**Background**

A supplier of fibre lasers sells complete welding sets to metal shops and cell builders. Hand-held guns give uneven seams on repeat work. It needs a six-axis laser welding robot arm, on its own stand, with a wobble welding head and filler wire feed. The laser, chiller and control cabinet stand separately.

**Goals**

- Reach 1.5 m from the base axis to the wrist centre; carry 10 kg at the tool flange, head included.
- Turn at least 150° each way at the base, and tilt the wrist at least 100° each way from straight.
- Move the three main axes at 150°/s or more and the three wrist axes at 225°/s or more.
- Return to a point within ±0.1 mm.
- Swing the laser spot over at least 4 mm across the seam.
- Weld a straight seam of at least 400 mm on the stand's own front edge.
- Let the operator change the protective glass without realigning the optics.
- Let a worn cable in the arm be renewed without opening a joint.

**Constraints**

- 300 units a year; works cost below €15,000 without laser and cabinet.
- Floor area within 850 × 1,300 mm; complete unit below 400 kg.
- 220 V servo supply, 3,350 W of motors in all.
- Indoor welding shop, IP40. An axis that overruns must be stopped mechanically.
- Tool flange to ISO 9409-1-40-4-M6.
- The laser's fibre ends in a 14 mm QCS output head with its own collimator, which gives a 10 mm beam. Cooling water and shielding gas arrive in 6 mm tubes.
- Filler wire of 0.8 to 1.6 mm on D200 spools.
- The stand is held down by M16 floor anchors.

The designer's answer:

**1. What 10 kg at 1.5 m asks of each joint**

I set the shoulder 160 mm forward of the base axis, the upper arm at 650, and the wrist 670 forward of the elbow and 160 above it. Stretched, that is 160 + 650 + √(670² + 160²) = 1,499 mm.

Continuous torque is the lesser of the reducer's rating and the motor's torque through the gearing at 80%.

| Axis | Motor | Ratio | Continuous | Main load |
|---|---|---|---|---|
| J1 | 750 W | 167 | 319 N m | acceleration |
| J2 | 1,500 W | 164 | 412 N m | about 409 N m stretched (estimate) |
| J3 | 750 W | 149 | 245 N m | payload 10 × 9.81 × 0.804 = 79 N m, plus forearm and elbow |
| J4 | 150 W | 82 | 31.5 N m | payload off the forearm's axis |
| J5 | 100 W | 87 | 22 N m | 11 N m with the load at the flange face |
| J6 | 100 W | 80 | 10 N m | 10 kg up to 100 mm off axis |

J2 is the tight one. Its 1,029 N m peak leaves 620 for starts and stops. A balancing spring would relieve it, but adds two pivots and a service part. The cost aim decides against it.

**2. Reducers that don't give away the accuracy**

At 1.5 m, 0.1 mm is an angle of 14 arcseconds. A planetary gearbox with 3 arcminutes of play would let the nozzle wander 1.3 mm when the load changes sides. I therefore buy cycloidal reducers for J1 to J3 and strain wave units for J4 to J6. Their own bearings carry the links, helped at J5 by a ball bearing on the far side.

**3. Where the motors sit**

- **Elbow.** Motor and reducer in the turret, with a push rod, would take about 7 kg off the elbow, or 45 N m off J2. But 0.05 mm of play on a 150 mm crank becomes 0.23 mm at the wrist. The drive sits on the elbow.
- **Wrist.** A J6 motor in the hand is 95 mm long. It would move the flange from 115 to 210 mm beyond J5, and 10 kg would then take 20.6 of J5's 22 N m. Both wrist motors lie in the forearm and drive by belts. J6 goes on through a cross shaft in the J5 axis and a pair of mitre gears.

**4. Links that resist twist**

When J1 accelerates, the forearm twists the upper arm by an estimated 500 N m. A one-sided arm leaves the other side free for motors, but it must be a closed box. With walls of about 10 mm, shear in the plain section is 500,000 / (2 × 7,630 × 10) = 3.3 MPa. An open channel of the same walls would see about 56 MPa. Hand holes and cable openings raise the peak to an estimated 44 MPa, still to be tested.

Upper arm, elbow, forearm and wrist are A356 aluminium, because their weight loads J2. For the same reason the J5 bearing housing, the plates of the J5 and J6 motors and the elbow's two lids are 6061. Steel would add 0.29 kg at 1.34 m from J2, 0.11 kg at 1.16 m and 0.22 kg at 0.63 m. That is 6.4 N m, and would bring J2 to 415 N m, past its 412. Base and turret are ductile iron, since their weight adds nothing to J2's load. At 300 a year sand casting suits these hollow shapes. Die-casting tools would not pay, and welded links would need more fitting. Castings get about 3 mm of machining stock and generally 1.2° of draft or more.

**5. Cables through a joint that turns 330°**

An outside loop would sweep round the base and could snag. The harness instead rises through a tube of 40 mm bore in the J1 reducer. It twists over 280 mm, so 165° becomes 589° per metre, against 640 allowed for its thickest cable.

At J2 and J3 it bows outward in 28 mm conduit. Plugs in the elbow separate the arm, elbow and wrist harnesses. The wrist harness passes the hollow J4, so it can be renewed alone.

**6. Overrun stops**

The stretched arm carries about 340 J at J1's 190°/s. A sliding steel dog between polyurethane blocks gives 22 mm, so the peak force is about 2 × 340 / 0.022 = 31 kN. J2 has a steel block with a polyurethane buffer at each end. J3 has two 20 mm hardened pins in polyurethane jackets.

**7. Folding the beam beside the flange**

A fibre in line with the nozzle would have to come through the tool flange. It enters by a handle 27° above level instead, and a galvanometer mirror turns the beam down. A swing of 1.1° each way moves the beam 0.98°. With the 150 mm lens the spot moves 150 × tan 0.98° = 2.6 mm each way.

The nozzle's 7.5 mm bore clears the swinging beam by at least 0.7 mm a side. Lens and protective window sit in drawers, each keyed to its own slot. The feeder is bought.

**8. A stand that is also the work edge**

A cast stand would need a large pattern. I weld 80 × 80 × 5 box tube under a 16 mm deck, with a 260 × 140 mm beam across the front. The seat plate under the robot is faced and drilled after welding, so weld distortion doesn't reach the base.

**Making**

- Sand cast and milled: base, turret, upper arm, elbow, forearm, side covers, wrist body.
- Sawn or laser-cut S235, then welded: stand.
- Laser-cut steel: lids of turret and arm, socket plate; the cable tongue and J4 bracket are also bent.
- Laser-cut 6061: lids of the elbow, motor plates.
- Turned: cross shaft, bearing housing, pulleys, tool flange, barrel, copper nozzle.
- Milled 6061: head body, drawers, wire bracket, guide holder.
- Moulded PC-ABS: cable hood and J4 motor cover, in two-plate moulds that part at the rim.
- Bought: motors, reducers, belts, mitre gears, bearings, seals, optics, feeder.

**Assembly and service**

1. Weld the stand; face and drill its seat.
2. Build J1 into the base, screw on the turret from below, and close the grease room with its pan.
3. Bolt the base to the stand with four M16, located by two pins. Fit the J1 motor and the J2 drive.
4. Hang the upper arm, then the elbow with its J3 drive.
5. Screw the J4 reducer to the forearm on the bench, then to the elbow through the rear opening.
6. Fit the wrist, J5 and J6; shim the mitre gears to 0.05 to 0.1 mm of backlash; tension the belts.
7. Thread and plug the harnesses, grease, set the zeros with gauge pins and a gauge key, and close the lids.
8. Mount the head, fibre, process sleeve and wire feeder.

The encoder battery comes out on its own hatch, with both sockets in place. Buffers are renewed after a crash; J1's only with the turret lifted off.

**Check against the brief**

The model that follows still lacks stops at J4 to J6, a larger J2 buffer, wider conduit loops, a guide for 1.6 mm wire and mesh on the feeder's vents, and can't be released without them.

- Reach: met, 1,499 mm, which rounds to 1.5 m.
- Payload 10 kg: not yet shown as a continuous load at full stretch, where J2 needs an estimated 415 - 6.4 = 409 N m against 412. Starts and short holds are within its peak. The arm must be weighed with its process sleeve and wire liner, and until then programs shouldn't park there. The 3 N m left carry 0.23 kg at the wrist (3 / (9.81 × 1.34)); if the wrist stops, sleeve and liner add more, as much must come off elsewhere. J5's 22 N m allow the load's centre about 95 mm beyond the flange: 98 N × 0.21 m = 20.6 N m, plus the hand's own weight. That has 1.4 N m left and must still be worked out.
- Base turn: met by the joint, ±165°; the hanging sleeve and wire liner are to be tested over it. Wrist tilt: met, ±115°, but near the ends the head's handle must point away from the forearm.
- Speeds: met; 190, 173 and 223°/s, then 250, 270 and 336°/s. The motors stay below 6,000 rpm.
- Repeatability: to be tested.
- Spot swing: met, 5 mm.
- Seam on the stand: met, 500 mm along the beam's front edge.
- Protective glass: met; two screws and a keyed drawer.
- Cable renewal: to be tested; the plugs and hollow joints provide for it.
- Floor area: met, 765 × 1,160 mm.
- Mass: about 350 kg by estimate; to be weighed.
- Supply: met, 220 V and 3,350 W.
- IP40: missed at the feeder, whose vents are 4 mm wide where a 1 mm wire must be kept out. They need a mesh finer than that; the rest is to be tested.
- Overrun stops: missed. Those of J1 and J3 are to be tested; J2's buffer is too small, and J4 to J6 rely on software limits. J3's energy must be worked out first: the payload alone brings 49 J (½ × 10 × (0.804 × 3.89)²), and the jackets give 8 mm. J5 needs a fixed stop, J4 and J6 a trailing dog that allows ±180°; their buffers have to be worked out. The J2 buffer is the hardest worked: about 280 J (340 × (173/190)²) in 11 cm³, against 340 J in 67 cm³ at J1. Over a 22 mm stroke, 97 mm from the axis, the arm's weight adds 409 × 0.022 / 0.097 = 93 J. The buffer must grow to about 74 cm³ (67 × 373 / 340), with room made for it on turret and arm.
- Tool flange, fibre head, water and gas tubes, D200 spool and anchors: met, with four M6 on a 40 mm circle, a 14 mm seat, fittings for 6 mm tube, a spindle for the 200 mm spool and 18 mm holes for M16.
- Filler wire: missed at 1.6 mm. The fitted guide has a 1.6 mm bore and passes thinner wire, but 1.6 mm wire would bind in it. For that a second guide must be packed with each robot; a 2 mm bore would leave 0.4 mm of play. It isn't in the model yet.
- Cost: not costed. Sand castings, sheet lids, a welded stand and no balancer serve it, but the parts and labour must be priced against €15,000 before release.

Trade-offs, and what they still need:

- The conduit loops at J2 and J3 bend to about 55 and 45 mm radius, half of what is usual, so they are wearing parts. They carry 220 V, so both must open to about 110 mm; their clearance beside the arm has to be checked.
- The process sleeve would bend and twist too far at the wrist's extremes. With the head fitted, programs keep J6 within ±180°. A slip could still break the fibre and let the beam out. This hazard stays open until J6's dog holds that limit and the buyer confirms that the laser has a fibre monitor that shuts it off.
- The front beam is a closed tube, where plain holes would need blind fasteners. Its six fixture holes are therefore tapped M12, with four and a half threads in the 8 mm wall.

design.py (build123d, millimetres) builds the pieces and their assembly, and ends with product, the parts list, where each made piece names the folder of its shop programs. Its other words: bodies: what moves as one, the first standing still; joins: how the copies of a body hold; joints: a tree, each at 0 in the pose drawn; couples: gears, screws, belts and cables; cables: drawn only; order: each copy with the way it comes from, and how far; show: about six seconds of the product at work; stands: false if it is held, hung or bolted down; mounted: what a wall, door or bench holds; yearly: how many are made in a year; spec: the ratings, loads, sizes and flows of such a product; drives: what moves each axis; tools: tool points with their payload; unit: two parts of one bought reducer or screw; harnesses: wires and cables with their ends, holds and runs, cut to length. Part 1 of 4:

FILE: design.py
"""Six-axis laser welding robot, 1.5 m reach and 10 kg payload, on its plinth, with a wobble welding head."""

import math
from functools import cache
from typing import NamedTuple

from build123d import *


X, Y, Z = Vector(1, 0, 0), Vector(0, 1, 0), Vector(0, 0, 1)
ADD, CUT, KEEP = Mode.ADD, Mode.SUBTRACT, Mode.INTERSECT
HOME = Location()

draft_angle = 1.2
stock = 3  # machining stock on castings
play = 0.04  # comes off pilots and spigots
bearing_fit = 0.01  # M7 in housings, k5 on journals
lead_in = 0.8
cleat_d, cleat_half = 8, 19
pitches = {3: 0.5, 4: 0.7, 5: 0.8, 6: 1, 8: 1.25, 10: 1.5, 12: 1.75, 16: 2}
tap_drills = {3: 2.5, 4: 3.3, 5: 4.2, 6: 5, 8: 6.8, 10: 8.5, 12: 10.2, 16: 14}
clearances = {3: 3.4, 4: 4.5, 5: 5.5, 6: 6.6, 8: 9, 10: 11, 16: 17.5}
counterbores = {3: 6, 4: 8, 5: 10, 6: 11, 8: 14, 10: 17.5, 16: 34}
cap_heads = {3: (5.5, 2.5), 4: (7, 3), 5: (8.5, 4), 6: (10, 5), 8: (13, 6), 10: (16, 8), 12: (18, 10), 16: (24, 14)}  # ISO 4762: head, key
button_heads = {3: (5.7, 2), 4: (7.6, 2.5)}  # ISO 7380
washer_sizes = {4: (4.3, 9, 0.8), 5: (5.3, 10, 1), 8: (8.4, 16, 1.6), 10: (10.5, 20, 2)}  # ISO 7089, 300 HV; the seal washers are as wide and as thick


# ---------------------------------------------------------------- sketches and features


def frame(origin, normal=Z, across=None):
    """A place whose z is the normal."""
    return Plane(origin, across or (Y if abs(Vector(normal).X) > 0.5 else X), normal).location


SIDE = frame((0, 0, 0), X)  # sketches in y, z; extrudes along x
FRONT = frame((0, 0, 0), -Y)  # sketches in x, z; extrudes along -y


def spot(at, x=0, y=0, z=0):
    return (at * Pos(x, y, z)).position


def way(at, x=0, y=0, z=1):
    return spot(at, x, y, z) - at.position


def polar(radius, angle):
    return radius * math.cos(math.radians(angle)), radius * math.sin(math.radians(angle))


def rising(angle):
    """The way to the right that climbs at this angle."""
    return X.rotate(Axis.Y, -angle)


def ring_of(count, circle, start=None):
    return [polar(circle / 2, (180 / count if start is None else start) + 360 * k / count) for k in range(count)]


def corners(wide, high, x=0, y=0):
    return [(x + i * wide / 2, y + j * high / 2) for i, j in ((-1, -1), (1, -1), (1, 1), (-1, 1))]


def rect(x0, x1, y0, y1, r=0):
    """An outline is a chain of circles (x, y, r), anticlockwise, joined by tangents; r < 0 is a hollow corner."""
    return [(x0 + r, y0 + r, r), (x1 - r, y0 + r, r), (x1 - r, y1 - r, r), (x0 + r, y1 - r, r)]


def grown(outline, by):
    return [(x, y, r + by) for x, y, r in outline]


def bends_of(outline):
    """Start, middle and end of the arc at each circle of an outline."""
    normals = [math.atan2(b[1] - a[1], b[0] - a[0]) - math.acos((a[2] - b[2]) / math.dist(a[:2], b[:2])) for a, b in zip(outline, outline[1:] + outline[:1])]
    arcs = []
    for k, (x, y, r) in enumerate(outline):
        sweep = (normals[k] - normals[k - 1]) % math.tau - math.tau * (r < 0)
        arcs.append([(x + r * math.cos(normals[k - 1] + sweep * t), y + r * math.sin(normals[k - 1] + sweep * t)) for t in (0, 0.5, 1)])
    return arcs


def sketch(outline, at=HOME):
    arcs = bends_of([(*p, 0)[:3] for p in outline])
    with BuildSketch(Plane(at)) as drawn:
        with BuildLine():
            for before, arc in zip(arcs[-1:] + arcs, arcs):
                Line(before[2], arc[0])
                if math.dist(arc[0], arc[1]) > 1e-6:
                    ThreePointArc(*arc)
        make_face()
    return drawn.sketch


def prism(outline, z0, z1, at=HOME, mode=ADD):
    extrude(sketch(outline, at * Pos(0, 0, z0)), z1 - z0, dir=way(at), mode=mode)


def disc(d, z0, z1, at=HOME, mode=ADD, points=((0, 0),)):
    with Locations(*[at * Pos(x, y, (z0 + z1) / 2) for x, y in points]):
        Cylinder(d / 2, abs(z1 - z0), mode=mode)


def hexagon(flats, z0, z1, at=HOME, mode=ADD):
    prism(ring_of(6, flats / math.cos(math.pi / 6)), z0, z1, at, mode)


def turned(profile, at=HOME, mode=ADD):
    """Revolves a closed profile of (diameter, z); a third number rounds that corner."""
    profile = [p for k, p in enumerate(profile) if p[:2] != profile[k - 1][:2]]
    with BuildSketch(Plane(at * FRONT)) as half:
        with BuildLine():
            Polyline([(p[0] / 2, p[1]) for p in profile], close=True)
        make_face()
        for d, z, r in (p for p in profile if len(p) == 3):
            fillet(half.vertices().sort_by_distance((d / 2, z))[0], r)
    return revolve(half.sketch, Axis(at.position, way(at)), mode=mode)


def revolved(profile):
    with BuildPart() as part:
        turned(profile)
    return part.part


def ring(bore, outside, z0, z1):
    return revolved([(bore, z0), (outside, z0), (outside, z1), (bore, z1)])


def drafted(outline, z0, z1, at=HOME, edge=0):
    """An outline drawn out from the parting (z = 0) with draft, and rounded at its ends."""
    with BuildPart() as part:
        for z in filter(None, (z0, z1)):
            face = sketch(outline).face()
            extrude(face if face.normal_at().Z * z > 0 else -face, abs(z), taper=draft_angle)
        if edge:
            fillet([e for z in filter(None, (z0, z1)) for e in part.edges().filter_by_position(Axis.Z, z - 0.01, z + 0.01)], edge)
    return at * part.part


def roofed(shape, z0, z1, at=HOME):
    """A shape along z that lies in the parting and is pulled along x: its ends get their draft."""
    reach = shape.bounding_box().size.X
    fall = reach * math.tan(math.radians(draft_angle))
    with BuildPart() as part:
        add(shape)
        prism([(0, z0), (reach, z0 + fall), (reach, z1 - fall), (0, z1), (-reach, z1 - fall), (-reach, z0 + fall)], -1000, 1000, FRONT, KEEP)
    return at * part.part


def barrel(d, z0, z1, at=HOME):
    return roofed(ring(0, d, z0 - 1, z1 + 1), z0, z1, at)


def section(u0, u1, half, r, below=None):
    """A link's section, u0 to u1 wide on the parting, which leans in to both sides of it."""
    up, down = half - r, (below or half) - r
    lean = r + max(up, down) * math.tan(math.radians(1.5))
    return [(u1, 0, 0), (u1 - lean, up, r), (u0 + lean, up, r), (u0, 0, 0), (u0 + lean, -down, r), (u1 - lean, -down, r)]


def lofted(rows, at=HOME, shape=section, edge=0):
    with BuildPart() as part:
        loft([sketch(shape(*row), at * Pos(0, 0, z)) for z, *row in rows])
        if edge:
            fillet(part.faces().filter_by(Plane(at)).edges(), edge)
    return part.part


def cleat(at, along):
    """A finger across a cast bar, for the harness's ties; it is a hollow in the core."""
    disc(cleat_d, -cleat_half, cleat_half, frame(at, along), CUT)


def blend(part, shape, radius):
    """Adds a shape to a casting and fillets the corner between them."""
    add(shape)
    fillet(part.edges(Select.NEW), radius)


class Holes(NamedTuple):
    """Drilled holes that go down from z = 0 of their place."""
    at: Location
    points: list
    d: float
    depth: float
    tap: float = 0
    tap_depth: float = 0
    pitch: float = 0
    kind: str = "drill"  # or "flat" for a counterbore, "ream", or "jig": reamed to the drill's full depth
    sink: float = 0  # depth of a countersink of 90 degrees
    point: float = 140  # the drill's point; the jig's twist drills have 118

    def cut(self):
        d, depth = (self.d - 0.2, self.depth + 1.5) if self.kind == "ream" else (self.d, self.depth)
        wide, long = (self.tap, self.tap_depth) if self.tap else (self.d, self.depth)
        point = 0 if self.kind == "flat" else d / 2 / math.tan(math.radians(self.point / 2))
        mouth = [(wide + 2 * self.sink + 2, 1), (wide, -self.sink)] if self.sink else [(wide, 1)]
        hole = revolved([(0, 1), *mouth, (wide, -long), (d, -long), (d, -depth), (0, -depth - point)])
        add([self.at * Pos(*p) * hole for p in self.points], mode=CUT)

    def threads(self):
        return [thread(False, self.tap, self.pitch, spot(self.at, *p), spot(self.at, *p, -self.tap_depth)) for p in self.points if self.tap]


class Bore(NamedTuple):
    """A stepped bore: (diameter, depth) from the mouth inward. The diameters in fits are H7 and have a lead-in."""
    at: Location
    steps: list
    fits: tuple = ()
    above: float = 2 * stock

    def cut(self):
        profile, top = [(0, self.above)], 0
        for k, (d, depth) in enumerate(self.steps):
            lead = lead_in * (d in self.fits)
            profile += [(d + 2 * lead, self.above)] * (k == 0) + [(d + 2 * lead, -top), (d, -top - lead)] * bool(k or lead) + [(d, -depth)]
            top = depth
        turned(profile + [(0, -top)], self.at, CUT)


class Flat(NamedTuple):
    """A milled face at z = 0 of its place: an open face, or a pocket if the outline has round corners."""
    at: Location
    outline: list
    above: float = 3 * stock

    def cut(self):
        prism(self.outline, 0, self.above, self.at, CUT)


def machine(cuts):
    for feature in cuts.values():
        feature.cut()


def thread(male, d, pitch, start, end):
    return {"male": male, "d": d, "pitch": pitch, "from": start, "to": end}


def tapped(at, size, depth, points=((0, 0),), pitch=0, drilled=0):
    core = size - pitch if pitch else tap_drills[size]
    pitch = pitch or pitches[size]
    return Holes(at, points, core, drilled or depth + 2.5 * pitch, size, depth, pitch)


class Bolts(NamedTuple):
    """A pattern of screws: z = 0 is the face of the tapped piece or nut, and the heads bear at z = grip."""
    at: Location
    points: list
    size: int
    length: int
    grip: float
    button: bool = False
    washer: str = ""  # "Washer" or "Seal washer"

    def placed(self, place):
        return self._replace(at=place * self.at)

    def seat(self):
        return self.grip - (washer_sizes[self.size][2] if self.washer else 0)

    def tapped(self, place=HOME, wall=0):
        pitch = pitches[self.size]
        return tapped(place.inverse() * self.at, self.size, wall + 2.2 * pitch if wall else self.length - self.grip + 1.6 * pitch, self.points)

    def clear(self, place=HOME, back=False):
        at = place.inverse() * self.at
        if back:
            return Holes(at * Rot(180, 0, 0), [(x, -y) for x, y in self.points], clearances[self.size], self.grip + 1)
        return Holes(at * Pos(0, 0, self.seat()), self.points, clearances[self.size], self.seat() + 1)

    def sunk(self, place, depth):
        d = washer_sizes[self.size][1] + 0.5 if self.washer else counterbores[self.size]
        return Holes(place.inverse() * self.at * Pos(0, 0, self.seat() + depth), self.points, d, depth, kind="flat")

    def name(self):
        return f"{'Button screw' if self.button else 'Screw'} M{self.size}x{self.length}"


class Dowel(NamedTuple):
    """A diamond pin that clocks a link on its reducer; it is pressed half way into the face z = 0, or into the link. Its x is radial: the pilot alone centres the link."""
    at: Location
    d: int
    long: int
    in_link: bool = False
    under: float = 0  # comes off its head

    def placed(self, place):
        return self._replace(at=place * self.at)

    def seat(self):
        return Holes(self.at, [(0, 0)], self.d, self.long / 2, kind="flat")

    def hole(self, place, kind="ream"):
        return Holes(place.inverse() * self.at * Rot(180, 0, 0), [(0, 0)], self.d, self.long / 2 + 1, kind=kind)

    def name(self):
        return f"Dowel {self.d}x{self.long}"


def zero_notch(at, radius, long):
    """A notch in a rim, on the +x side: a gauge key drops into those of both links at the joint's zero."""
    return Flat(at * Pos(0, 0, -long), rect(radius, radius + 9, -3, 3, 2.7), long + 1)


# ---------------------------------------------------------------- axes

deck_z = 96
seat_proud = 2  # the faced seat above the deck
shoulder_high = 420
shoulder_forward = 160
arm_long = 650
elbow_rise = 160
forearm_long = 670
wrist_long = 115
base_high = 156
turret_gap = 4

at_deck = Pos(0, 0, deck_z)
at_base = at_deck * Pos(0, 0, seat_proud)
at_turret = at_base * Pos(0, 0, base_high + turret_gap)
at_arm = at_base * Pos(0, -shoulder_forward, shoulder_high)
at_elbow = at_arm * Pos(0, 0, arm_long)
at_wrist = at_elbow * Pos(0, -forearm_long, elbow_rise)
at_head = at_wrist * Pos(0, 0, -wrist_long)
j2_y, j2_z = -shoulder_forward, shoulder_high - base_high - turret_gap  # on the turret


# ---------------------------------------------------------------- bought drives


class Servo(NamedTuple):
    """An AC servo with brake and absolute encoder: its face is z = 0 and its shaft points to +z."""
    square: int
    stator: int
    brake: int
    encoder: int
    cap: int
    flange: int
    pilot: int
    pilot_long: float
    circle: int
    screw: int
    shaft: int
    shaft_long: int
    socket: int
    hand: int = 1

    def bolts(self):
        if self.square == 40:
            return Bolts(frame((0, 0, motor_plate_thick), -Z), ring_of(2, self.circle, -45 * self.hand), self.screw, 12, self.flange + motor_plate_thick)  # with nuts on the plate
        return Bolts(Rot(180, 0, 0), ring_of(4, self.circle), self.screw, 25 if self.screw == 8 else 20, self.flange)

    def mouth(self, encoder):
        """Where a plug enters its angled socket; z is the way out."""
        z = -self.stator - self.brake - self.encoder / 2 if encoder else -self.stator - self.brake / 2
        if encoder and self.square > 40:
            return frame((self.cap / 2 + 8, 0, z), X, Z)
        return frame((self.hand * self.socket * 0.6, (self.cap if encoder else self.square) / 2 + self.socket / 2, z), self.hand * X, Z)


class Cycloid(NamedTuple):
    """A two-stage cycloidal reducer: its flange seats on z = 0 and its output looks to +z."""
    outside: int
    flange: int
    pilot: int
    back: int
    front: int
    output: int
    face: int
    cranks: int
    sun: int
    bore: int
    case_bolts: Bolts
    output_bolts: Bolts
    dowel: Dowel


class Wave(NamedTuple):
    """A strain wave unit with a crossed roller bearing: its flange stands on z = 0, its flexspline's hub looks to +z, and its input shaft ends at z = end."""
    outside: int
    flange: int
    pilot: int
    back: int
    body: int
    front: int
    output: int
    face: int
    shaft: int
    shoulder: float
    end: float
    bore: int
    case_bolts: Bolts
    output_bolts: Bolts
    dowel: Dowel


def threes(circle, apart):
    return [polar(circle / 2, 90 + 120 * k + apart * j) for k in range(3) for j in (-1, 0, 1)]


servo_1500 = Servo(110, 115, 40, 33, 78, 13, 95, 5, 130, 8, 19, 40, 22)
servo_750 = Servo(80, 80, 32, 25, 74, 10, 70, 3, 90, 6, 19, 35, 22)
servo_150 = Servo(40, 64, 26, 20, 38, 5, 30, 2.5, 46, 4, 8, 25, 11, -1)
servo_100 = Servo(40, 49, 26, 20, 38, 5, 30, 2.5, 46, 4, 8, 25, 11)
motor_plate_thick = 3

# Reducers of the usual sizes 50C, 42N and 25N, and 25, 17 and 14
j1_gear = Cycloid(222, 22, 182, 30, 34, 168, 40, 108, 68, 64, Bolts(HOME, ring_of(8, 203), 10, 40, 22),
                  Bolts(frame((0, 0, 40), -Z), threes(146, 25), 8, 90, 74), Dowel(Rot(0, 0, -52) * Pos(73, 0, 40), 8, 16))
j2_gear = Cycloid(159, 20, 132, 20, 34, 118, 42, 52, 16, 32, Bolts(HOME, ring_of(16, 146), 6, 30, 20),
                  Bolts(Pos(0, 0, 42), threes(92, 28), 10, 45, 30, washer="Seal washer"), Dowel(frame((0, 29, 42), Z, Y), 8, 16))
j3_gear = Cycloid(133, 18, 110, 18, 31, 98, 38, 46, 16, 31, Bolts(HOME, ring_of(16, 122), 5, 30, 18),
                  Bolts(Pos(0, 0, 38), threes(74, 28), 8, 40, 28, washer="Seal washer"), Dowel(frame((0, 24, 38), Z, Y), 8, 16))
# The J4 unit stands on its flexspline's hub, and its flange carries the forearm
j4_gear = Wave(110, 12, 80, 10, 90, 27, 86, 42, 36, 63.3, 75.3, 28, Bolts(HOME, ring_of(12, 101), 4, 20, 12),
               Bolts(Pos(0, 0, 42), ring_of(8, 74, 0), 5, 25, 15, washer="Washer"), Dowel(frame((0, 50.5, 0), -Z, Y), 4, 10))
j5_gear = Wave(79, 6, 62, 0, 62, 25, 46, 30, 8, 0, -12, 0, Bolts(frame((0, 0, 6), -Z), ring_of(8, 71), 3, 12, 6),
               Bolts(Pos(0, 0, 30), ring_of(6, 31, 0), 4, 12, 5.8, washer="Washer"), Dowel(frame((0, 15.5, 30), Z, Y), 4, 10, in_link=True))
j6_gear = Wave(70, 8, 48, 26, 48, 26, 26, 30, 8, -38.5, -53, 0, Bolts(HOME, ring_of(8, 63), 3, 20, 13),
               Bolts(Pos(0, 0, 30), ring_of(6, 17), 4, 20, 11), Dowel(Pos(10, 0, 30), 3, 8, in_link=True, under=play))
j6_input_seal = (22, 7)  # it comes in the unit, and keeps the mitre gears' grease and wear out of it

motor_face_x = 10  # J2 and J3
j1_seat_z, j2_seat_x, j3_seat_x, j4_seat_y, j5_seat_x, j6_seat_z = 124, -36, -30, -70, 48, -62
j1_teeth = (127, 24)  # module 1
j1_centre_turns = 32.54 - 1  # against the turret, which carries the motor and turns the same way
j1_ratio = j1_centre_turns * j1_teeth[0] / j1_teeth[1]
j1_motor_y, j1_motor_z = sum(j1_teeth) / 2, 66
centre_bearing, centre_bearing_z, centre_wheel_z = (60, 78, 10), (12, 64), (52, 61)  # 6812, one in the carrier and one in the turret
input_tips = (15, 40, 35)  # how far each input gear stands beyond its motor's shaft
# A lip seal in the casting runs on the ground hub of each input gear, so the motor's plain pilot and its shaft stay dry
input_hubs, input_seal, input_way = (30, 28, 28), (42, 7), 36

# S4.5M belts, 6 wide
belt_pitch, belt_wide, belt_thick = 4.5, 6, 1.1
pulley_teeth_wide, pulley_flange, pulley_long, groove_wide, groove_deep = 7.3, 1.2, 12, 3.1, 1.8
j4_teeth, j5_teeth, motor_teeth = 37, 25, 23
j4_belt, j5_belt, j6_belt = 351, 558, 387


def belt_centres(long, teeth):
    straight = (long - belt_pitch * (teeth + motor_teeth) / 2) / 2
    return round(straight - (belt_pitch * (teeth - motor_teeth) / math.pi) ** 2 / (8 * straight), 2)


j4_centres, j5_centres, j6_centres = belt_centres(j4_belt, j4_teeth), belt_centres(j5_belt, j5_teeth), belt_centres(j6_belt, motor_teeth)
j4_motor_x, j4_motor_drop = polar(j4_centres, 15)
j4_motor_y, j4_motor_z = -19, elbow_rise - j4_motor_drop
wrist_motor_x = 41
mitre_teeth, mitre_back = 25, 23  # module 1; from the apex to the hub's back
mitre_shim = (8, 14, 0, 0.5)  # behind each gear, picked from 0.1 to 0.9 in steps of 0.05 for flush heels and 0.05 to 0.1 of backlash

at_j1 = at_base * Pos(0, 0, j1_seat_z)
at_j2 = at_arm * frame((j2_seat_x, 0, 0), -X)
at_j3 = at_elbow * frame((j3_seat_x, 0, 0), -X, -Y)
at_j4 = at_elbow * frame((0, j4_seat_y - j4_gear.face, elbow_rise), Y)
at_j5 = at_wrist * frame((j5_seat_x + j5_gear.flange, 0, 0), -X)
at_j6 = at_wrist * frame((0, 0, j6_seat_z), -Z)
at_housing = at_wrist * frame((-j5_seat_x - j5_gear.flange, 0, 0), X)
at_cross = at_wrist * frame((0, 0, 0), -X, -Z)
at_mitre = at_wrist * frame((0, 0, 0), -Z)
at_m1 = at_turret * frame((0, j1_motor_y, j1_motor_z), -Z, Y)
at_m2 = at_arm * frame((motor_face_x, 0, 0), -X)
at_m3 = at_elbow * frame((motor_face_x, 0, 0), -X)
at_m4 = at_elbow * frame((j4_motor_x, j4_motor_y, j4_motor_z), -Y)
at_m5 = at_wrist * frame((wrist_motor_x, j5_centres, 0), X)
at_m6 = at_wrist * frame((-wrist_motor_x, j6_centres, 0), -X)
motors = [(at_m1, servo_750), (at_m2, servo_1500), (at_m3, servo_750), (at_m4, servo_150), (at_m5, servo_100), (at_m6, servo_100)]
shaft_ends = [at * Pos(0, 0, servo.shaft_long) for at, servo in motors]
cross_end = wrist_motor_x + servo_100.shaft_long
at_j4_pulley = at_j4 * Pos(0, 0, j4_gear.end)
at_j5_pulley = at_j5 * frame((0, 0, j5_gear.end), -Z)
flanged_pulleys = [*shaft_ends[3:], at_cross * Pos(0, 0, cross_end)]
dowels = [g.dowel.placed(at) for g, at in ((j1_gear, at_j1), (j2_gear, at_j2), (j3_gear, at_j3), (j4_gear, at_j4), (j5_gear, at_j5), (j6_gear, at_j6))]
shaft_flat = 0.5
o_ring_cord, o_ring_groove = 2, (1.55, 2.7)


def o_ring_seat(pilot, z):
    deep, wide = o_ring_groove
    add(ring(pilot - 2 * deep, pilot + 1, z - wide / 2, z + wide / 2), mode=CUT)


def servo_section(s):
    """The square frame, fluted at its corners for the screws."""
    half, flute = s.square / 2, s.circle / 2 / math.sqrt(2) - s.screw
    quarter = [(half - 1, flute - 1, 1), (flute + s.screw / 2, flute + s.screw / 2, -s.screw / 2), (flute - 1, half - 1, 1)]
    return [(x * c - y * n, x * n + y * c, r) for c, n in ((1, 0), (0, 1), (-1, 0), (0, -1)) for x, y, r in quarter]


def servo_socket(s, encoder):
    wide = s.socket / 2 + (1.5 if s.square == 40 else 0)
    prism(rect(-wide, wide, -s.socket / 2 - 1.5, s.socket / 2 + 1.5, 2), -1.2 * s.socket, 0, s.mouth(encoder))


def make_stator(s):
    half = s.square / 2
    with BuildPart() as part:
        prism(rect(-half, half, -half, half, s.screw / 2), -s.flange, 0)
        prism(servo_section(s), -s.stator, -s.flange)
        disc(s.pilot - play, 0, s.pilot_long)
        disc(0.5 * s.square, -s.stator + 8, -s.flange - 4, mode=CUT)
        disc(s.shaft + 0.06, -s.stator, s.pilot_long, mode=CUT)
        s.bolts().clear().cut()
        if s.square > 40:
            for turn in range(0, 360, 90):  # cooling grooves
                for y in (-0.17 * s.square, 0, 0.17 * s.square):
                    prism(rect(half - 1.5, half + 1, y - 2.5, y + 2.5), -s.stator + 4, -s.flange - 4, Rot(0, 0, turn), CUT)
    return part.part


def make_brake(s):
    with BuildPart() as part:
        prism(servo_section(s), -s.stator - s.brake, -s.stator)
        turned([(0, 1 - s.stator), (1.3 * s.square, 1 - s.stator), (1.3 * s.square, -s.stator - s.brake + 0.2 * s.square), (0.9 * s.square, -s.stator - s.brake), (0, -s.stator - s.brake)], mode=KEEP)
        servo_socket(s, False)
        disc(0.6 * s.square + 1, -s.stator - 7, -s.stator, mode=CUT)
        disc(s.shaft + 1, -s.stator - s.brake, -s.stator, mode=CUT)
    return part.part


def make_encoder(s):
    front = -s.stator - s.brake
    with BuildPart() as part:
        turned([(0, front), (s.cap, front), (s.cap, front - s.encoder, 3), (0, front - s.encoder)])
        servo_socket(s, True)
        disc(s.cap - 8, front - s.encoder + 6, front, mode=CUT)
    return part.part


def shaft_screw(s):
    return tapped(Pos(0, 0, s.shaft_long), *((3, 6) if s.square == 40 else (5, 12)))


def make_rotor(s):
    tail = -s.stator - s.brake - 8
    with BuildPart() as part:
        disc(s.shaft - 0.02, tail, s.shaft_long)
        disc(0.5 * s.square - 1, -s.stator + 8.1, -s.flange - 4.1)  # magnets
        disc(0.6 * s.square, -s.stator - 6, -s.stator - 2)  # brake disc
        disc(s.cap - 14, tail, tail + 1.5)  # code disc
        if s.square == 40:
            prism(rect(s.shaft / 2 - shaft_flat, s.shaft, -5, 5), s.shaft_long - 9, s.shaft_long, mode=CUT)
        else:
            prism(rect(0, s.shaft / 2 + 2.5, -2.98, 2.98), s.shaft_long - 25, s.shaft_long - 2)  # key 6 x 6, DIN 6885
        shaft_screw(s).cut()
    return part.part


def make_input_gear(s, pitch_d, k):
    """Keyed on the motor's shaft, whose end is z = 0; a cone leads its hub into the lip seal."""
    tip, hub, back = input_tips[k], input_hubs[k], s.pilot_long + 1 - s.shaft_long
    with BuildPart() as part:
        turned([(s.shaft + 1, back), (hub, back), (hub, -1), (hub - 4, 4), (pitch_d - 3, 4.5), (pitch_d - 3, tip - 9), (pitch_d - 0.4, tip - 9), (pitch_d - 0.4, tip),
                (5.5, tip), (5.5, 0), (s.shaft, 0), (s.shaft, back + 0.5)])
        prism(rect(0, s.shaft / 2 + 2.8, -3, 3), back, -1, mode=CUT)
    return part.part


def crank_points(g):
    x, y, _ = spot(g.output_bolts.at, *g.output_bolts.points[1])
    return ring_of(3, g.cranks, math.degrees(math.atan2(y, x)) + 60)


def disc_room(g):
    """Between the carrier's two plates."""
    return 9 - g.back, g.face - 32


def make_cycloid_case(g):
    pilot, bore = g.pilot - play, g.output + 2
    with BuildPart() as part:
        turned([(bore, -g.back), (pilot - 1, -g.back), (pilot, 0.5 - g.back), (pilot, 0), (g.outside, 0), (g.outside, g.flange), (pilot, g.flange), (pilot, g.front), (bore + 5, g.front), (bore + 5, g.front - 6), (bore, g.front - 6)])
        o_ring_seat(g.pilot, -6)
        g.case_bolts.clear().cut()
    return part.part


def make_carrier(g):
    low, high = disc_room(g)
    seat, output = g.output - 10, g.output - play
    posts = [tuple(spot(g.output_bolts.at, *p))[:2] for p in g.output_bolts.points]
    with BuildPart() as part:
        turned([(g.bore, -g.back - 4), (output, -g.back - 4), (output, -g.back), (seat, -g.back), (seat, low), (g.bore, low)])
        disc(11.5, low, high, points=posts)
        turned([(g.bore, high), (seat, high), (seat, high + 9), (output, high + 9), (output, g.face - 0.5), (output - 1, g.face), (g.bore, g.face)])
        disc(g.cranks - g.sun + 2, g.face - 17, g.face, mode=CUT, points=crank_points(g))
        disc(10, -g.back, g.face, mode=CUT, points=crank_points(g))
        g.dowel.seat().cut()
        if g is j1_gear:
            disc(centre_bearing[1] - 6, high, g.face, mode=CUT)
            disc(centre_bearing[1], centre_bearing_z[0], g.face, mode=CUT)
            g.output_bolts.clear().cut()
        else:
            g.output_bolts.tapped().cut()
    return part.part


def make_main_bearing(g):
    return ring(g.output - 10, g.output + 2 - play, 0, 9)


def make_output_seal(g):
    return ring(g.output - 0.9, g.output + 7, g.front - 6, g.front)


def make_cycloid_disc(g):
    low, high = disc_room(g)
    with BuildPart() as part:
        add(ring(g.bore + 1, g.output - 0.4, 0.2, (high - low) / 2 - 0.2))
        disc(14, 0, high - low, mode=CUT, points=[tuple(spot(g.output_bolts.at, *p))[:2] for p in g.output_bolts.points])
        disc(12.5, 0, high - low, mode=CUT, points=crank_points(g))
    return part.part


def make_crank(g):
    low, high = disc_room(g)
    with BuildPart() as part:
        disc(10, -g.back, g.face - 9)
        disc(12.5, low, (low + high) / 2, Pos(1, 0))
        disc(12.5, (low + high) / 2, high, Pos(-1, 0))
        disc(g.cranks - g.sun, g.face - 16, g.face - 9)  # planet gear
    return part.part


def disc_places(at, g):
    low, high = disc_room(g)
    return [at * Pos(1, 0, low), at * Pos(-1, 0, (low + high) / 2)]


def bearing_places(at, g):
    return [at * Pos(0, 0, -g.back), at * Pos(0, 0, disc_room(g)[1])]


def make_centre_gear():
    (journal, _, wide), (low, high), (under, over) = centre_bearing, centre_bearing_z, centre_wheel_z
    sun, wheel, top = j1_gear.sun - 0.4, j1_teeth[0], high + wide
    return revolved([(54, low), (journal, low), (journal, low + wide), (sun, low + wide), (sun, under), (wheel, under), (wheel, over), (journal + 6, over), (journal + 6, high),
                     (journal + bearing_fit, high), (journal + bearing_fit, top - 1), (journal - 1, top), (54, top)])


def make_centre_bearing():
    """The lower one, which comes in the reducer; it is open, and the grease passes it."""
    bore, outside, wide = centre_bearing
    return ring(bore + play, outside, 0, wide - 0.05)


def shaft_ring_z(g):
    return g.face - 2 if g.end > 0 else 1


def shaft_way(g, z0, z1):
    """The input shaft's bearing, with the groove of its retaining ring."""
    disc(g.shaft + 3.06, z0, z1, mode=CUT)
    disc(g.shaft + 5.06, shaft_ring_z(g) - 0.45, shaft_ring_z(g) + 0.45, mode=CUT)


def make_circular_spline(g):
    with BuildPart() as part:
        disc(g.outside - play, 0, g.flange)
        disc(g.body - play, g.flange, g.front)
        if g.back:
            disc(g.pilot - play, -g.back, 0)
        disc(min(g.pilot, g.body) - 12, 2, g.front, mode=CUT)
        disc(g.body - 6, g.front - 9, g.front, mode=CUT)
        if g.end > 0:
            disc(g.bore, -g.back, 2, mode=CUT)
            g.dowel.seat().cut()
        else:
            shaft_way(g, -g.back, 2)
        if g is j6_gear:
            disc(j6_input_seal[0], -g.back, j6_input_seal[1] - g.back, mode=CUT)
        g.case_bolts._replace(grip=g.flange).clear().cut()
    return part.part


def make_crossed_roller(g):
    return ring(g.body - 20 + play, g.body - 6, g.front - 9, g.front)


def make_flexspline(g):
    cup, hub, floor = min(g.pilot, g.body) - 12.4, g.body - 20, g.front - 12
    with BuildPart() as part:
        turned([(cup - 1.6, 3), (cup, 3), (cup, g.front - 9.05), (hub, g.front - 9.05), (hub, g.front + 0.05), (g.output - play, g.front + 0.05), (g.output - play, g.face), (g.bore, g.face), (g.bore, floor), (cup - 1.6, floor)])
        if g.end > 0:
            shaft_way(g, floor, g.face)
        else:
            g.dowel.seat().cut()
        g.output_bolts.tapped().cut()
    return part.part


def make_wave_generator(g):
    with BuildPart() as part:
        disc(min(g.pilot, g.body) - 14.2, 2.1, 10.5)
        disc(g.shaft + 3, 5, g.shoulder)
        disc(g.shaft - 0.02, g.shoulder, g.end)
        disc(g.shaft + 5, shaft_ring_z(g) - 0.4, shaft_ring_z(g) + 0.4)  # retaining ring
        prism(rect(g.shaft / 2 - shaft_flat, g.shaft, -6, 6), *sorted((g.end, g.shoulder + math.copysign(1, g.end))), mode=CUT)
        if g.bore:
            disc(g.bore, 0, g.end, mode=CUT)
    return part.part


mitre_screws = [tapped(Rot(0, 0, turn) * frame((10, 0, mitre_back - 4), X), 3, 7, drilled=8) for turn in (0, 90)]  # one on the flat, and one that takes up the play


def make_mitre_gear():
    """Straight bevel gear, 20 degrees, with its apex at the origin."""
    r, slant = mitre_teeth / 2, math.sqrt(0.5)
    flank = [(1.0, -1.5), (0.95, -0.8), (0.72, 0), (0.53, 0.5), (0.29, 1)]
    heel = flank + [(-t, h) for t, h in reversed(flank)]
    root = (2 * (r - 1.25 * slant), r + 1.25 * slant)
    with BuildPart() as tooth:
        loft([sketch([(t * k, h * k) for t, h in heel], frame((r * k, 0, r * k), (-1, 0, -1), Y)) for k in (0.995, 0.705)], ruled=True)
    with BuildPart() as part:
        turned([(8, 10), (0.7 * root[0] - 2 * (10 - 0.7 * root[1]), 10), (0.7 * root[0], 0.7 * root[1]), root, (20, 2 * r - 10), (20, mitre_back), (8, mitre_back)])
        with PolarLocations(0, mitre_teeth):
            add(tooth.part)
        for screw in mitre_screws:
            screw.cut()
    return part.part


def pulley_outside(teeth):
    return round(teeth * belt_pitch / math.pi - 0.76, 2)


def pulley_profile(teeth, bore):
    """The shaft's end is z = 0."""
    d, flange, nose = pulley_outside(teeth), -pulley_teeth_wide - pulley_flange, bore + 2.6
    return [(bore, 0), (d, 0), (d, -pulley_teeth_wide), (round(d + 5), -pulley_teeth_wide), (round(d + 5), flange), (nose, flange), (nose, -pulley_long), (bore + 0.6, -pulley_long), (bore, 0.3 - pulley_long)]


def pulley_screw(teeth, bore):
    root = pulley_outside(teeth) / 2 - groove_deep
    return tapped(frame((root, 0, -pulley_teeth_wide / 2), X), 3, root - bore / 2 + 1.5)


def make_pulley(teeth, bore):
    with BuildPart() as part:
        turned(pulley_profile(teeth, bore))
        with BuildSketch():
            with PolarLocations(pulley_outside(teeth) / 2 - groove_deep + 3, teeth):
                SlotOverall(6, groove_wide)
        extrude(amount=-pulley_teeth_wide, mode=CUT)
        pulley_screw(teeth, bore).cut()
    return part.part


def make_pulley_flange(teeth):
    return ring(clearances[3], round(pulley_outside(teeth) + 5), 0, 1)


def make_belt(centres, driver, driven):
    """From the motor's pulley, at the origin, along -x."""
    inside = [(0, 0, pulley_outside(driver) / 2), (-centres, 0, pulley_outside(driven) / 2)]
    z = (-pulley_teeth_wide - belt_wide) / 2
    with BuildPart() as part:
        prism(grown(inside, belt_thick), z, z + belt_wide)
        prism(inside, z, z + belt_wide, mode=CUT)
    return part.part


# ---------------------------------------------------------------- base

base_d, base_wall = 283, 10
foot_square, foot_thick, foot_seat, foot_holes = 340, 24, 21, 280
box_wide, box_back, box_high = 184, 215, 120  # socket box
box_window = (152, 22, 102)  # wide, from z, to z
base_cleat = (0, 131, 19)  # the finger that the harness is tied to
socket_plate_thick = 5
# J1 stop: 2 degrees past the range the turret's bridge meets the nose of a steel dog, which slides in a greased pocket; the turret's rim backs its cover.
# A polyurethane block on either side gives 22 before it fills the pocket, and takes the 340 J of the stretched arm at full speed with about 31 kN
stop_y, stop_pocket, stop_boss, stop_stroke = 147, (156, 54, 41), (192, 185), 22
dog_long, dog_play, dog_nose, dog_nose_high = 52, 0.3, [(-5, -14, 12.5), (5, -14, 12.5)], 65
dog_high = stop_pocket[2] - dog_play
stop_cover, stop_cover_thick = rect(-92, 92, -35, 34, 5), 3
buffer = (52.5, 40, 32)  # free; it sits squeezed by 0.5
dowel_points = [(-155, 0), (155, 0)]
j1_gauge = polar(128, 137)  # a pin of 8 drops through the turret into the base at the J1 zero
pan_z, pan_d, pan_thick, pan_floor = 72, 212, 6, 8  # the floor of the J1 grease room
pan_spigot, pan_play, pan_rim = 15, 0.2, 172  # the spigot centres the tube 3 before its cone meets the seal's lip
tube_d, tube_bore, tube_high, tube_cone = 52, 40, 138, (47, 9)
earth_boss = (31, 184, 31)

at_plate = at_base * frame((0, box_back, sum(box_window[1:]) / 2), Y, -X)
socket_places = [at_plate * Pos(x, 0, socket_plate_thick) for x in (-55, 55)]  # the hoods are 58 over their levers
board_size, board_holes, spacer_high = (44, 76, 1.6), corners(36, 68), 8
holder_pegs = [(-15, -23.2), (-3, 23.2)]
at_hatch = at_plate * Pos(0, 0, socket_plate_thick)
at_board = at_hatch * frame((0, 0, -spacer_high), -Z, -X)
at_j1_nipple = frame((143, 0, pan_z + pan_spigot + 3.5), X)  # fresh grease rises from here through the whole reducer to the turret's vent

foot_bolts = Bolts(at_base, corners(foot_holes, foot_holes), 16, 40, foot_seat + 3)
plate_bolts = Bolts(at_plate, corners(166, 80), 5, 12, socket_plate_thick)
hatch_bolts = Bolts(at_plate, [(0, -48), (0, 48)], 5, 20, 2 * socket_plate_thick)
at_pan = at_base * Pos(0, 0, pan_z)
pan_bolts = Bolts(at_pan * Rot(180, 0, 0), ring_of(8, 199), 5, 16, pan_thick)
socket_bolts = Bolts(HOME, corners(32, 83), 4, 10, 5.8)  # size 10B bulkhead housing, with its gasket
# Each earth screw goes through a ring lug and a toothed washer that bites through the paint
plate_earth = Bolts(at_plate * frame((-30.5, 24, 0), -Z), [(0, 0)], 4, 6, 1.5)
base_earth = Bolts(at_base * frame(earth_boss, Y), [(0, 0)], 4, 10, 1.5)
lock_washer = (4.3, 8, 0, 0.6)
socket_window = rect(-17.5, 17.5, -31, 31, 2)
j1_case_bolts, j1_output_bolts = j1_gear.case_bolts.placed(at_j1), j1_gear.output_bolts.placed(at_j1)
at_j1_stop = Pos(0, stop_y, base_high - stop_pocket[2])
stop_cover_bolts = Bolts(at_base * Pos(0, stop_y, base_high), corners(171, 26, 0, 13), 4, 10, stop_cover_thick, True)
stop_outline = rect(-stop_pocket[0] / 2, stop_pocket[0] / 2, -stop_pocket[1] / 2, stop_pocket[1] / 2, 8.5)
dog_outline = rect(-dog_long / 2, dog_long / 2, dog_play - stop_pocket[1] / 2, stop_pocket[1] / 2 - dog_play, 2)

base_cuts = {
    "foot": Flat(frame((0, 0, 0), -Z), rect(-175, 175, -225, 175)),
    "foot holes": foot_bolts.clear(at_base, back=True),
    "dowel holes": Holes(frame((0, 0, 0), -Z), dowel_points, 10, 11, kind="ream"),
    "top": Flat(Pos(0, 0, base_high), rect(-145, 145, -145, stop_boss[1])),
    "reducer seat": Bore(Pos(0, 0, base_high), [(j1_gear.outside + 6, base_high - j1_seat_z), (j1_gear.pilot, 64)], (j1_gear.pilot,)),
    "reducer screws": j1_case_bolts.tapped(at_base),
    "stop pocket": Flat(at_j1_stop, stop_outline, stop_pocket[2]),
    "stop cover screws": stop_cover_bolts.tapped(at_base),
    "gauge hole": Holes(Pos(0, 0, base_high), [j1_gauge], 8, 12, kind="ream"),
    "pan seat": Bore(frame((0, 0, pan_z - stock), -Z), [(pan_d + 2, stock), (j1_gear.pilot, 24)], (j1_gear.pilot,), 1),
    "pan screws": pan_bolts.tapped(at_base),
    "grease way": tapped(at_j1_nipple, 6, 8, drilled=54),
    "earth screw": base_earth.tapped(at_base),
    "spot faces": foot_bolts._replace(grip=foot_seat).sunk(at_base, foot_thick - foot_seat),
    "jacking holes": tapped(Pos(0, 0, j1_seat_z + stock), 8, 20, ring_of(4, 203), drilled=60),
    "levelling holes": tapped(Pos(0, 0, foot_thick), 8, 30, corners(312, 150)),
    "socket face": Flat(frame((0, box_back, 60), Y), rect(-95, 95, -65, 65)),
    "plate screws": plate_bolts.tapped(at_base),
    "hatch screws": hatch_bolts.tapped(at_base),
}


@cache
def base_blank():
    parting, half = Pos(0, 0, -stock), foot_square / 2
    with BuildPart() as part:
        turned([(0, -stock), (base_d + 7, -stock), (base_d, base_high + stock, 5), (0, base_high + stock)])
        add(drafted(rect(-box_wide / 2 - 2, box_wide / 2 + 2, 60, box_back + 5, 4), 0, box_high + stock, parting, 3))
        fillet([e for e in part.edges(Select.NEW) if e.center().Z > 0], 2.5)
        add(drafted(rect(-stop_boss[0] / 2, stop_boss[0] / 2, 60, stop_boss[1], 8), 0, base_high + 2 * stock, parting))
        loft([sketch(grown(stop_outline, by), at_j1_stop * Pos(0, 0, z)) for z, by in ((stock, -stock - 0.5), (stop_pocket[2] + 2 * stock, 1 - stock))], ruled=True, mode=CUT)
        add(drafted(rect(-half, half, -half, half, 28), 0, foot_thick + stock, parting, 3))
        turned([(0, 10), (base_d + 36, 10), (base_d + 36, foot_thick - 0.5), (base_d + 6.4, foot_thick + 0.5, 12), (base_d + 2, 60), (0, 60)])
    return part.part


@cache
def base_core():
    room, (wide, low, high) = base_d + 5 - 2 * base_wall, box_window
    seat, bore = j1_gear.outside + 6 - 2 * stock, j1_gear.pilot - 2 * stock
    with BuildPart() as part:
        add(drafted(rect(-wide / 2 - 8, wide / 2 + 8, box_back - 5, box_back + 45, 4), 0, high + 10, Pos(0, 0, -stock)))
        add(base_blank(), mode=CUT)
        turned([(0, -35), (room - 2, -35), (room, -stock), (room - 4, pan_z + 5, 10), (0, pan_z + 5)])
        prism(rect(-wide / 2, wide / 2, low, high, 5), -box_back - 20, -60, FRONT)
        turned([(0, pan_z - stock), (pan_d + 14, pan_z - stock, 2), (pan_d + 16, j1_seat_z), (0, j1_seat_z)], mode=CUT)  # the ring round reducer and pan
        turned([(0, 40), (bore, 40), (bore, j1_seat_z + stock), (seat, j1_seat_z + stock, 3), (seat, base_high + stock), (seat - 3, base_high + 30), (0, base_high + 30)])
        prism(rect(-7, 7, -7, 16, 6), -20, 0, frame(earth_boss, Y), CUT)
        cleat(base_cleat, Y)
    return part.part


def make_base():
    with BuildPart() as part:
        add(base_blank())
        add(base_core(), mode=CUT)
        machine(base_cuts)
    return part.part


def make_stop_dog():
    with BuildPart() as part:
        prism(dog_outline, 0, dog_high)
        chamfer(part.edges().group_by(Axis.Z)[0], lead_in)
        prism(dog_nose, dog_high, dog_nose_high)
    return part.part


def make_buffer():
    long, wide, high = buffer
    with BuildPart() as part:
        prism(rect(0, long, -wide / 2, wide / 2), -high / 2, high / 2)
    return part.part


def make_stop_cover():
    with BuildPart() as part:
        prism(stop_cover, 0, stop_cover_thick)
        prism([(x + math.copysign(stop_stroke, x), y, r + 1) for x, y, r in dog_nose], 0, stop_cover_thick, mode=CUT)
        stop_cover_bolts.clear(stop_cover_bolts.at).cut()
    return part.part


socket_plate_cuts = {
    "power socket screws": socket_bolts.placed(socket_places[0]).tapped(at_plate, socket_plate_thick),
    "encoder socket screws": socket_bolts.placed(socket_places[1]).tapped(at_plate, socket_plate_thick),
    "earth screw": plate_earth.tapped(at_plate, socket_plate_thick),
}
hatch_cuts = {"board spacers": tapped(Pos(0, 0, socket_plate_thick), 3, socket_plate_thick + 1.2, board_holes)}


def make_socket_plate():
    with BuildPart() as part:
        prism(rect(-91, 91, -56, 56, 5), 0, socket_plate_thick)
        for at in socket_places:
            prism(socket_window, -socket_plate_thick, 0, at_plate.inverse() * at, CUT)
        prism(rect(-23.5, 23.5, -39.5, 39.5, 2), 0, socket_plate_thick, mode=CUT)
        plate_bolts.clear(at_plate).cut()
        hatch_bolts.clear(at_plate).cut()
        machine(socket_plate_cuts)
    return part.part


def make_battery_hatch():
    """It comes out with the board on it, and leaves both sockets in place."""
    with BuildPart() as part:
        prism(rect(-27, 27, -56, 56, 5), 0, socket_plate_thick)
        hatch_bolts.clear(at_hatch).cut()
        machine(hatch_cuts)
    return part.part


pan_groove = [(j1_gear.pilot - inward, pan_floor / 2 + side * o_ring_groove[1] / 2) for inward, side in ((pan_play, 1), (2 * o_ring_groove[0], 1), (2 * o_ring_groove[0], -1), (pan_play, -1))]
pan_profile = [(tube_d + 1, pan_floor), (pan_rim - 2, pan_floor), (pan_rim, pan_floor + 1), (pan_rim, pan_spigot),
               (j1_gear.pilot - 1.6, pan_spigot), (j1_gear.pilot - pan_play, pan_spigot - lead_in), *pan_groove, (j1_gear.pilot - pan_play, 0),
               (pan_d, 0), (pan_d, 0.5 - pan_thick), (pan_d - 1, -pan_thick), (tube_d, -pan_thick), (tube_d, pan_floor - 0.5)]
pan_cuts = {"screw holes": pan_bolts.clear(at_pan)}
# Bonded into the pan with retaining compound, which also keeps the grease in; the turret's lip seal runs on its top, behind a polished cone of 15 degrees. z = 0 is under its collar
tube_foot = -pan_thick - pan_floor
tube_flare = [(4, 0), (1.8, 0.9), (0.5, 2.4), (0, 4.5)]  # both mouths are belled for the harness
j1_tube_profile = [(tube_cone[0] - 1, tube_high), (tube_cone[0], tube_high - 0.5), (tube_d, tube_high - tube_cone[1]),
                   (tube_d, 3), (58, 3), (58, 0), (tube_d - 2 * play, 0), (tube_d - 2 * play, tube_foot + 1.5), (tube_d - 1, tube_foot),
                   *[(tube_bore + d, tube_foot + z) for d, z in tube_flare], *[(tube_bore + d, tube_high - z) for d, z in reversed(tube_flare)]]


def make_j1_pan():
    with BuildPart() as part:
        turned(pan_profile)
        machine(pan_cuts)
    return part.part


def make_j1_tube():
    return revolved(j1_tube_profile)


def socket_collar(mode):
    prism(grown(socket_window, 1.5), 8, 11, mode=mode)


def make_socket_housing():
    with BuildPart() as part:
        prism(rect(-21.5, 21.5, -46.5, 46.5, 4), 0, socket_bolts.grip)
        prism(rect(-21.5, 21.5, -36.5, 36.5, 5), socket_bolts.grip, 29)
        disc(7, -24.5, 24.5, SIDE, points=[(-20, 16), (20, 16)])  # latch pins
        prism(socket_window, 0, 29, mode=CUT)
        socket_collar(CUT)
        socket_bolts.clear().cut()
    return part.part


def make_socket_insert():
    with BuildPart() as part:
        prism(socket_window, 0, 26)
        socket_collar(ADD)
        prism(grown(socket_window, -1), -10, 0)
        prism(grown(socket_window, -1.5), 14, 26, mode=CUT)
        with Locations((0, 0, 19)), GridLocations(4.8, 7.5, 6, 7):
            Box(1.4, 1.4, 10)
    return part.part


def make_board():
    wide, long, thick = board_size
    with BuildPart() as part:
        prism(rect(-wide / 2, wide / 2, -long / 2, long / 2), 0, thick)
        disc(3.2, 0, thick, mode=CUT, points=board_holes)
        disc(2.64, 0, thick, mode=CUT, points=holder_pegs)
    return part.part


# ---------------------------------------------------------------- turret

disc_d, disc_high, neck_half, shoulder_r = 315, 40, 68, 98
neck_outline = [(-120, 20, 8), (16, 20, 8), (j2_y, j2_z, shoulder_r), (-248, 50, -120)]  # depth
neck_room = [(-100, 58, 16), (-18, 58, 16), (-52, 162, 16), (-98, 164, 14), (-130, 143, 14), (-248, 50, -132)]
left_box, left_box_x = [(-105, 40, 8), (23, 40, 8), (23, 141, 8), (-61, 141, 8), (-105, 110, 8)], -170
hood_x = 58  # the left box goes on over the J1 axis, so that the harness has more length to twist in
# The harness rises through the roof to a tie on the J1 axis, and turns down again under a hood
hood_seat_z, hood_window = 148, rect(-66, 14, -13, 17, 8.5)
hood_outline, hood_flange, hood_high, hood_wall, hood_edge = rect(-72, 44, -17, 27, 8), rect(-85, 56, -17.5, 27.5, 4), 76, 2.5, 6
tongue_x, tongue_thick, tongue_half, tongue_foot, tongue_high = 9, 2, 12, 28, 28
tongue_neck, tongue_tie = 6, 20  # half its width and its height at the tie
left_room = [(-84, 61, 20), (2, 61, 20), (2, 120, 20), (-54, 120, 20), (-84, 99, 20)]
right_box, right_box_x = rect(-66, 31, 28, 101, 8), 132
right_room = rect(-55, 21, 47, 92, 18)
right_lid = rect(-63, 28, 42, 98, 5)
lid_thick = 2
stop_groove = (206, 304, 26, 12)  # inner and outer diameter, depth, half the bridge that meets the stop dog
gear_room_z, tube_seal, tube_seal_z = 27, (52, 72, 8), 40
centre_seat_z = centre_bearing_z[1] + centre_bearing[2] - j1_gear.face + turret_gap + 0.2  # the gear has 0.2 of end play
j2_buffer_r, motor_boss_half = 97, 48
# J2 stop: a steel block with a polyurethane buffer bonded to each end, 24 thick, which gives 15
stop_block_half, stop_block_wide, stop_block_thick = 24, 30, 18
stop_block = rect(-stop_block_half, stop_block_half, -stop_block_wide / 2, stop_block_wide / 2, 1)
shoulder_buffer = [(1, 1 - stop_block_wide / 2, 1), (9, 0, stop_block_wide / 2), (1, stop_block_wide / 2 - 1, 1)]
j2_gauge = (78, 41)  # a pin of 6 goes through the arm's rear lug into the turret at the J2 zero
conduit_slope = 35
angle_fitting_knee, angle_fitting_swing = 12, 30  # a fitting of 45 degrees sends the conduit outward, round the hub

j2_mouth = frame((-neck_half, j2_y, j2_z), -X)
j2_pocket = frame((neck_half, j2_y, j2_z), X)
at_j2_buffer = frame((2 - neck_half, j2_y, j2_z - j2_buffer_r), -X)
j2_buffer_bolts = Bolts(at_turret * at_j2_buffer, [(-11, 0), (11, 0)], 12, 30, 9)
at_turret_conduit = frame((-143, -86, 130.1), (0, *polar(1, 90 + conduit_slope)))
at_angle_mouth = Rot(0, 0, 180 + angle_fitting_swing) * Pos(0, 0, angle_fitting_knee) * Rot(0, 45, 0)
at_turret_gland = frame((neck_half, -42, 118), X)

at_zero_pin = Pos(-56, j2_y, j2_z + shoulder_r - 0.9)
at_j1_vent = frame((motor_boss_half, j1_motor_y, 50), X)  # the old grease leaves here while fresh is pumped into the base
at_j2_nipple = frame((-13.5, j2_y, j2_z), (0, 1, 1)) * Pos(0, 0, shoulder_r)
j2_case_bolts, j2_output_bolts = j2_gear.case_bolts.placed(at_j2), j2_gear.output_bolts.placed(at_j2)
motor_bolts = [servo.bolts().placed(at) for at, servo in motors]
left_lid_bolts = Bolts(at_turret * frame((left_box_x, 0, 0), -X), [(y, -z) for y, z, _ in left_box], 4, 10, lid_thick, True)
right_lid_bolts = Bolts(at_turret * frame((right_box_x, 0, 0), X), [p[:2] for p in right_lid], 4, 10, lid_thick, True)
at_hood = at_turret * Pos(0, 0, hood_seat_z)
at_tongue = at_hood * Pos(tongue_x, 0)
hood_bolts = Bolts(at_hood, corners(128, 24, -14, 3), 4, 10, 3, True)
tongue_bolts = Bolts(at_tongue, [(20, -6), (20, 6)], 4, 10, tongue_thick)


def motor_seat(at, servo, deep):
    (seal_d, seal_wide), floor = input_seal, servo.pilot_long + 1
    return Bore(at * Rot(180, 0, 0), [(servo.pilot, floor), (seal_d, floor + seal_wide), (input_way, deep)], (servo.pilot, seal_d), 1)


turret_cuts = {
    "underside": Flat(frame((0, 0, 0), -Z), rect(-160, 160, -160, 160)),
    "J1 seat": Bore(frame((0, 0, 0), -Z), [(j1_gear.output, turret_gap), (131, gear_room_z), (centre_bearing[1], centre_seat_z), (tube_seal[1], tube_seal_z + tube_seal[2]), (tube_d + 4, 60)],
                    (j1_gear.output, centre_bearing[1], tube_seal[1])),
    "J1 dowel": dowels[0].hole(at_turret),
    "J1 gauge hole": Holes(frame((*j1_gauge, stop_groove[2]), -Z), [(0, 0)], 8, 15, kind="ream"),
    "J1 screws": j1_output_bolts.tapped(at_turret),
    "left lid face": Flat(frame((left_box_x, -40, 90), -X), rect(-75, 75, -60, 60)),
    "left lid screws": left_lid_bolts.tapped(at_turret),
    "J2 seat": Bore(j2_mouth, [(j2_gear.outside + 4, neck_half + j2_seat_x), (j2_gear.pilot, 57)], (j2_gear.pilot,), 1),
    "J2 screws": j2_case_bolts.tapped(at_turret),
    "buffer seat": Flat(at_j2_buffer, rect(-50, 50, -19, 17, 12), 3),
    "buffer screws": j2_buffer_bolts.tapped(at_turret),
    "J2 gauge hole": Holes(Pos(0, *j2_gauge) * j2_mouth, [(0, 0)], 6, 10, kind="ream"),
    "J2 index": Holes(j2_mouth, [(-86, 0)], 3, 1),
    "right lid face": Flat(frame((right_box_x, 0, 0), X), rect(-80, 45, 40, 115, 11)),
    "right lid screws": right_lid_bolts.tapped(at_turret),
    "J2 motor face": Bore(frame((motor_face_x + stock, j2_y, j2_z), X), [(156, stock)], above=3),
    "J2 motor seat": motor_seat(at_turret.inverse() * at_m2, servo_1500, 26),
    "J2 motor screws": motor_bolts[1].tapped(at_turret),
    "J1 motor face": Flat(Pos(0, 0, j1_motor_z), rect(-62, 62, 34.5, 138, 11)),
    "J1 motor seat": motor_seat(at_turret.inverse() * at_m1, servo_750, j1_motor_z - 9),  # it stops 5 short of the face that seals on the carrier
    "J1 motor screws": motor_bolts[0].tapped(at_turret),
    "hood seat": Flat(Pos(0, 0, hood_seat_z), rect(-99, 70, -19, 42, 10.5), 6),
    "hood window": Flat(Pos(0, 0, hood_seat_z - 18), hood_window, 18),
    "hood screws": hood_bolts.tapped(at_turret),
    "tongue screws": tongue_bolts.tapped(at_turret, 9),
    "conduit thread": tapped(at_turret_conduit, 32, 14, pitch=1.5),
    "dress holes": tapped(Pos(0, 0, disc_high), 8, 19, [(-105, 62), (105, 62), (-70, 100), (70, 100)]),
    "zero pin": tapped(at_zero_pin, 8, 19),
    "gland thread": tapped(at_turret_gland, 25, 18, pitch=1.5),
    "J1 vent": tapped(at_j1_vent, 6, 8, drilled=33),
    "J2 grease way": tapped(at_j2_nipple, 6, 8, drilled=34),
}


@cache
def turret_blank():
    seat, pilot = j2_gear.outside + 4 - 2 * stock, j2_gear.pilot - 2 * stock
    step, floor = stock - neck_half - j2_seat_x, motor_face_x + stock - neck_half
    with BuildPart() as part:
        add(barrel(disc_d, -5.5, disc_high))
        fillet([e for e in part.edges().filter_by_position(Axis.Z, 30, 50) if e.geom_type != GeomType.LINE], 6)
        blend(part, drafted(neck_outline, -neck_half, neck_half, SIDE, 5), 5)
        add(drafted(left_box, left_box_x - stock, hood_x, SIDE))
        add(drafted(rect(-30, 29, 135, hood_seat_z + stock + 1, 4), -88, hood_x, SIDE))  # pad for the hood
        add(drafted(right_box, 0, right_box_x + stock, SIDE))
        add(drafted(rect(20, 124, 24, j1_motor_z + 4, 4), -motor_boss_half, motor_boss_half, SIDE, 2))  # J1 motor boss
        turned([(0, 1), (seat, 1), (seat - 2, step, 3), (pilot, step), (pilot - 2, stock - 57, 3), (0, stock - 57)], j2_mouth, CUT)
        turned([(0, 1), (170, 1), (166, floor, 4), (0, floor)], j2_pocket, CUT)
    return part.part


@cache
def turret_core():
    with BuildPart() as part:
        add(drafted(left_room, left_box_x - 30, hood_x, SIDE * Pos(0, 0, -10)))
        add(drafted(right_room, -20, right_box_x + 45, SIDE))
        add(drafted(neck_room, 14 - neck_half, neck_half - 14, SIDE, 8))
        turned([(0, 30), (92, 30), (90, 53, 4), (0, 53)], mode=CUT)  # boss round the tube's seal
    return part.part


@cache
def turret_under_core():
    inner, outer, deep, bridge = stop_groove
    with BuildPart() as part:
        turned([(inner, -8), (outer, -8), (outer - 2, deep, 4), (inner + 2, deep, 4)])
        prism(rect(-bridge, bridge, -outer, 0), -4, deep, mode=CUT)
        turned([(0, -4), (125, -4), (123, gear_room_z - stock, 3), (0, gear_room_z - stock)])
        add(roofed(ring(0, outer - 8, -41, -stock), -40, 10))
    return part.part


def make_turret():
    with BuildPart() as part:
        add(turret_blank())
        add([turret_core(), turret_under_core()], mode=CUT)
        machine(turret_cuts)
    return part.part


def make_lid(outline, bolts):
    with BuildPart() as part:
        prism(outline, 0, lid_thick)
        bolts.clear(bolts.at).cut()
    return part.part


def make_left_lid():
    return make_lid([(y, -z, r - 2) for y, z, r in reversed(left_box)], left_lid_bolts)


def make_right_lid():
    return make_lid(grown(right_lid, 1), right_lid_bolts)


def hood_outside():
    with BuildPart() as part:
        add(drafted(hood_outline, 0, hood_high, edge=hood_edge))
        add(drafted(hood_flange, 0, hood_bolts.grip))
        hood_bolts.clear(at_hood).cut()
    return part.part


def hood_room():
    return drafted(grown(hood_outline, -hood_wall), 0, hood_high - hood_wall, edge=hood_edge - hood_wall)


def make_cable_hood():
    with BuildPart() as part:
        add(hood_outside())
        add(hood_room(), mode=CUT)
    return part.part


def tongue_notches(at):
    """They keep the tie in its place, which is the origin; x lies across the tongue."""
    for turn in (0, 180):
        prism(rect(tongue_neck, tongue_half + 5, -4, 4, 2), -2 * tongue_thick, 2 * tongue_thick, at * Rot(0, 0, turn), CUT)


def make_cable_tongue():
    t = tongue_thick
    with BuildPart() as part:
        prism([(2 * t, 2 * t, 2 * t), (tongue_foot, 0, 0), (tongue_foot, t, 0), (2 * t, 2 * t, -t), (t, tongue_high, 0), (0, tongue_high, 0)], -tongue_half, tongue_half, FRONT)
        tongue_notches(Pos(0, 0, tongue_tie) * SIDE)
        tongue_bolts.clear(at_tongue).cut()
    return part.part


zero_pin_profile = [(0, 20), (16, 20), (18, 19), (18, 0), (6.2, 0), (6.2, -2.5), (8, -2.5), (8, -11.2), (6.4, -12), (0, -12)]  # the arm is sighted upright against this pin before the gauge goes in


def make_zero_pin():
    return revolved(zero_pin_profile)


stop_block_cuts = {
    "screw holes": Holes(Pos(0, 0, stop_block_thick), j2_buffer_bolts.points, 13, stop_block_thick + 1),
    "counterbores": Holes(Pos(0, 0, stop_block_thick), j2_buffer_bolts.points, 19, stop_block_thick - j2_buffer_bolts.grip, kind="flat"),
}


def make_stop_block():
    with BuildPart() as part:
        prism(stop_block, 0, stop_block_thick)
        machine(stop_block_cuts)
    return part.part


def make_shoulder_buffer():
    with BuildPart() as part:
        prism(shoulder_buffer, 0, stop_block_thick)
    return part.part


# ---------------------------------------------------------------- upper arm

# z, outer x, inner x, half the depth, corner radius
arm_rows = [(0, -166, -76, 62, 12), (110, -166, -75, 73, 12), (220, -165, -75, 72, 12), (330, -164, -79, 66, 11), (440, -163, -83, 60, 10), (550, -162, -85, 57, 10), (655, -161, -86, 54, 10)]
arm_wall, arm_outer_walls, arm_cheeks = 10, (10, 10, 10, 10, 10, 15, 24), (26, 17, 11, 10, 11, 16, 26)  # row by row, the outer wall thickens toward the top hub, and the front and back ones toward both hubs
low_hub, top_hub = (144, -72, -120), (116, -63, -108)  # diameter, inner x, outer x
low_crown, top_crown = [(144, -90, 20), (112, -122, 6)], [(116, -95, 4), (76, -110)]  # their outer edges: diameter, x, radius
arm_cover_x, arm_cover, arm_window_d = (-162.5, -161), rect(-42, 42, -42, 42, 10), 66  # a round hand hole over each clip
# The arm is a closed box from hub to hub, since J1 twists it; the conduit enters by an arch in each sloping end
low_mouth = [(-46, -8, 10), (46, -8, 10), (43, 24, 10), (8, 68, 36), (-8, 68, 36), (-43, 24, 10)]
top_mouth = [(-4, 604, 30), (4, 604, 30), (39, 640, 6), (39, 658, 6), (-39, 658, 6), (-39, 640, 6)]
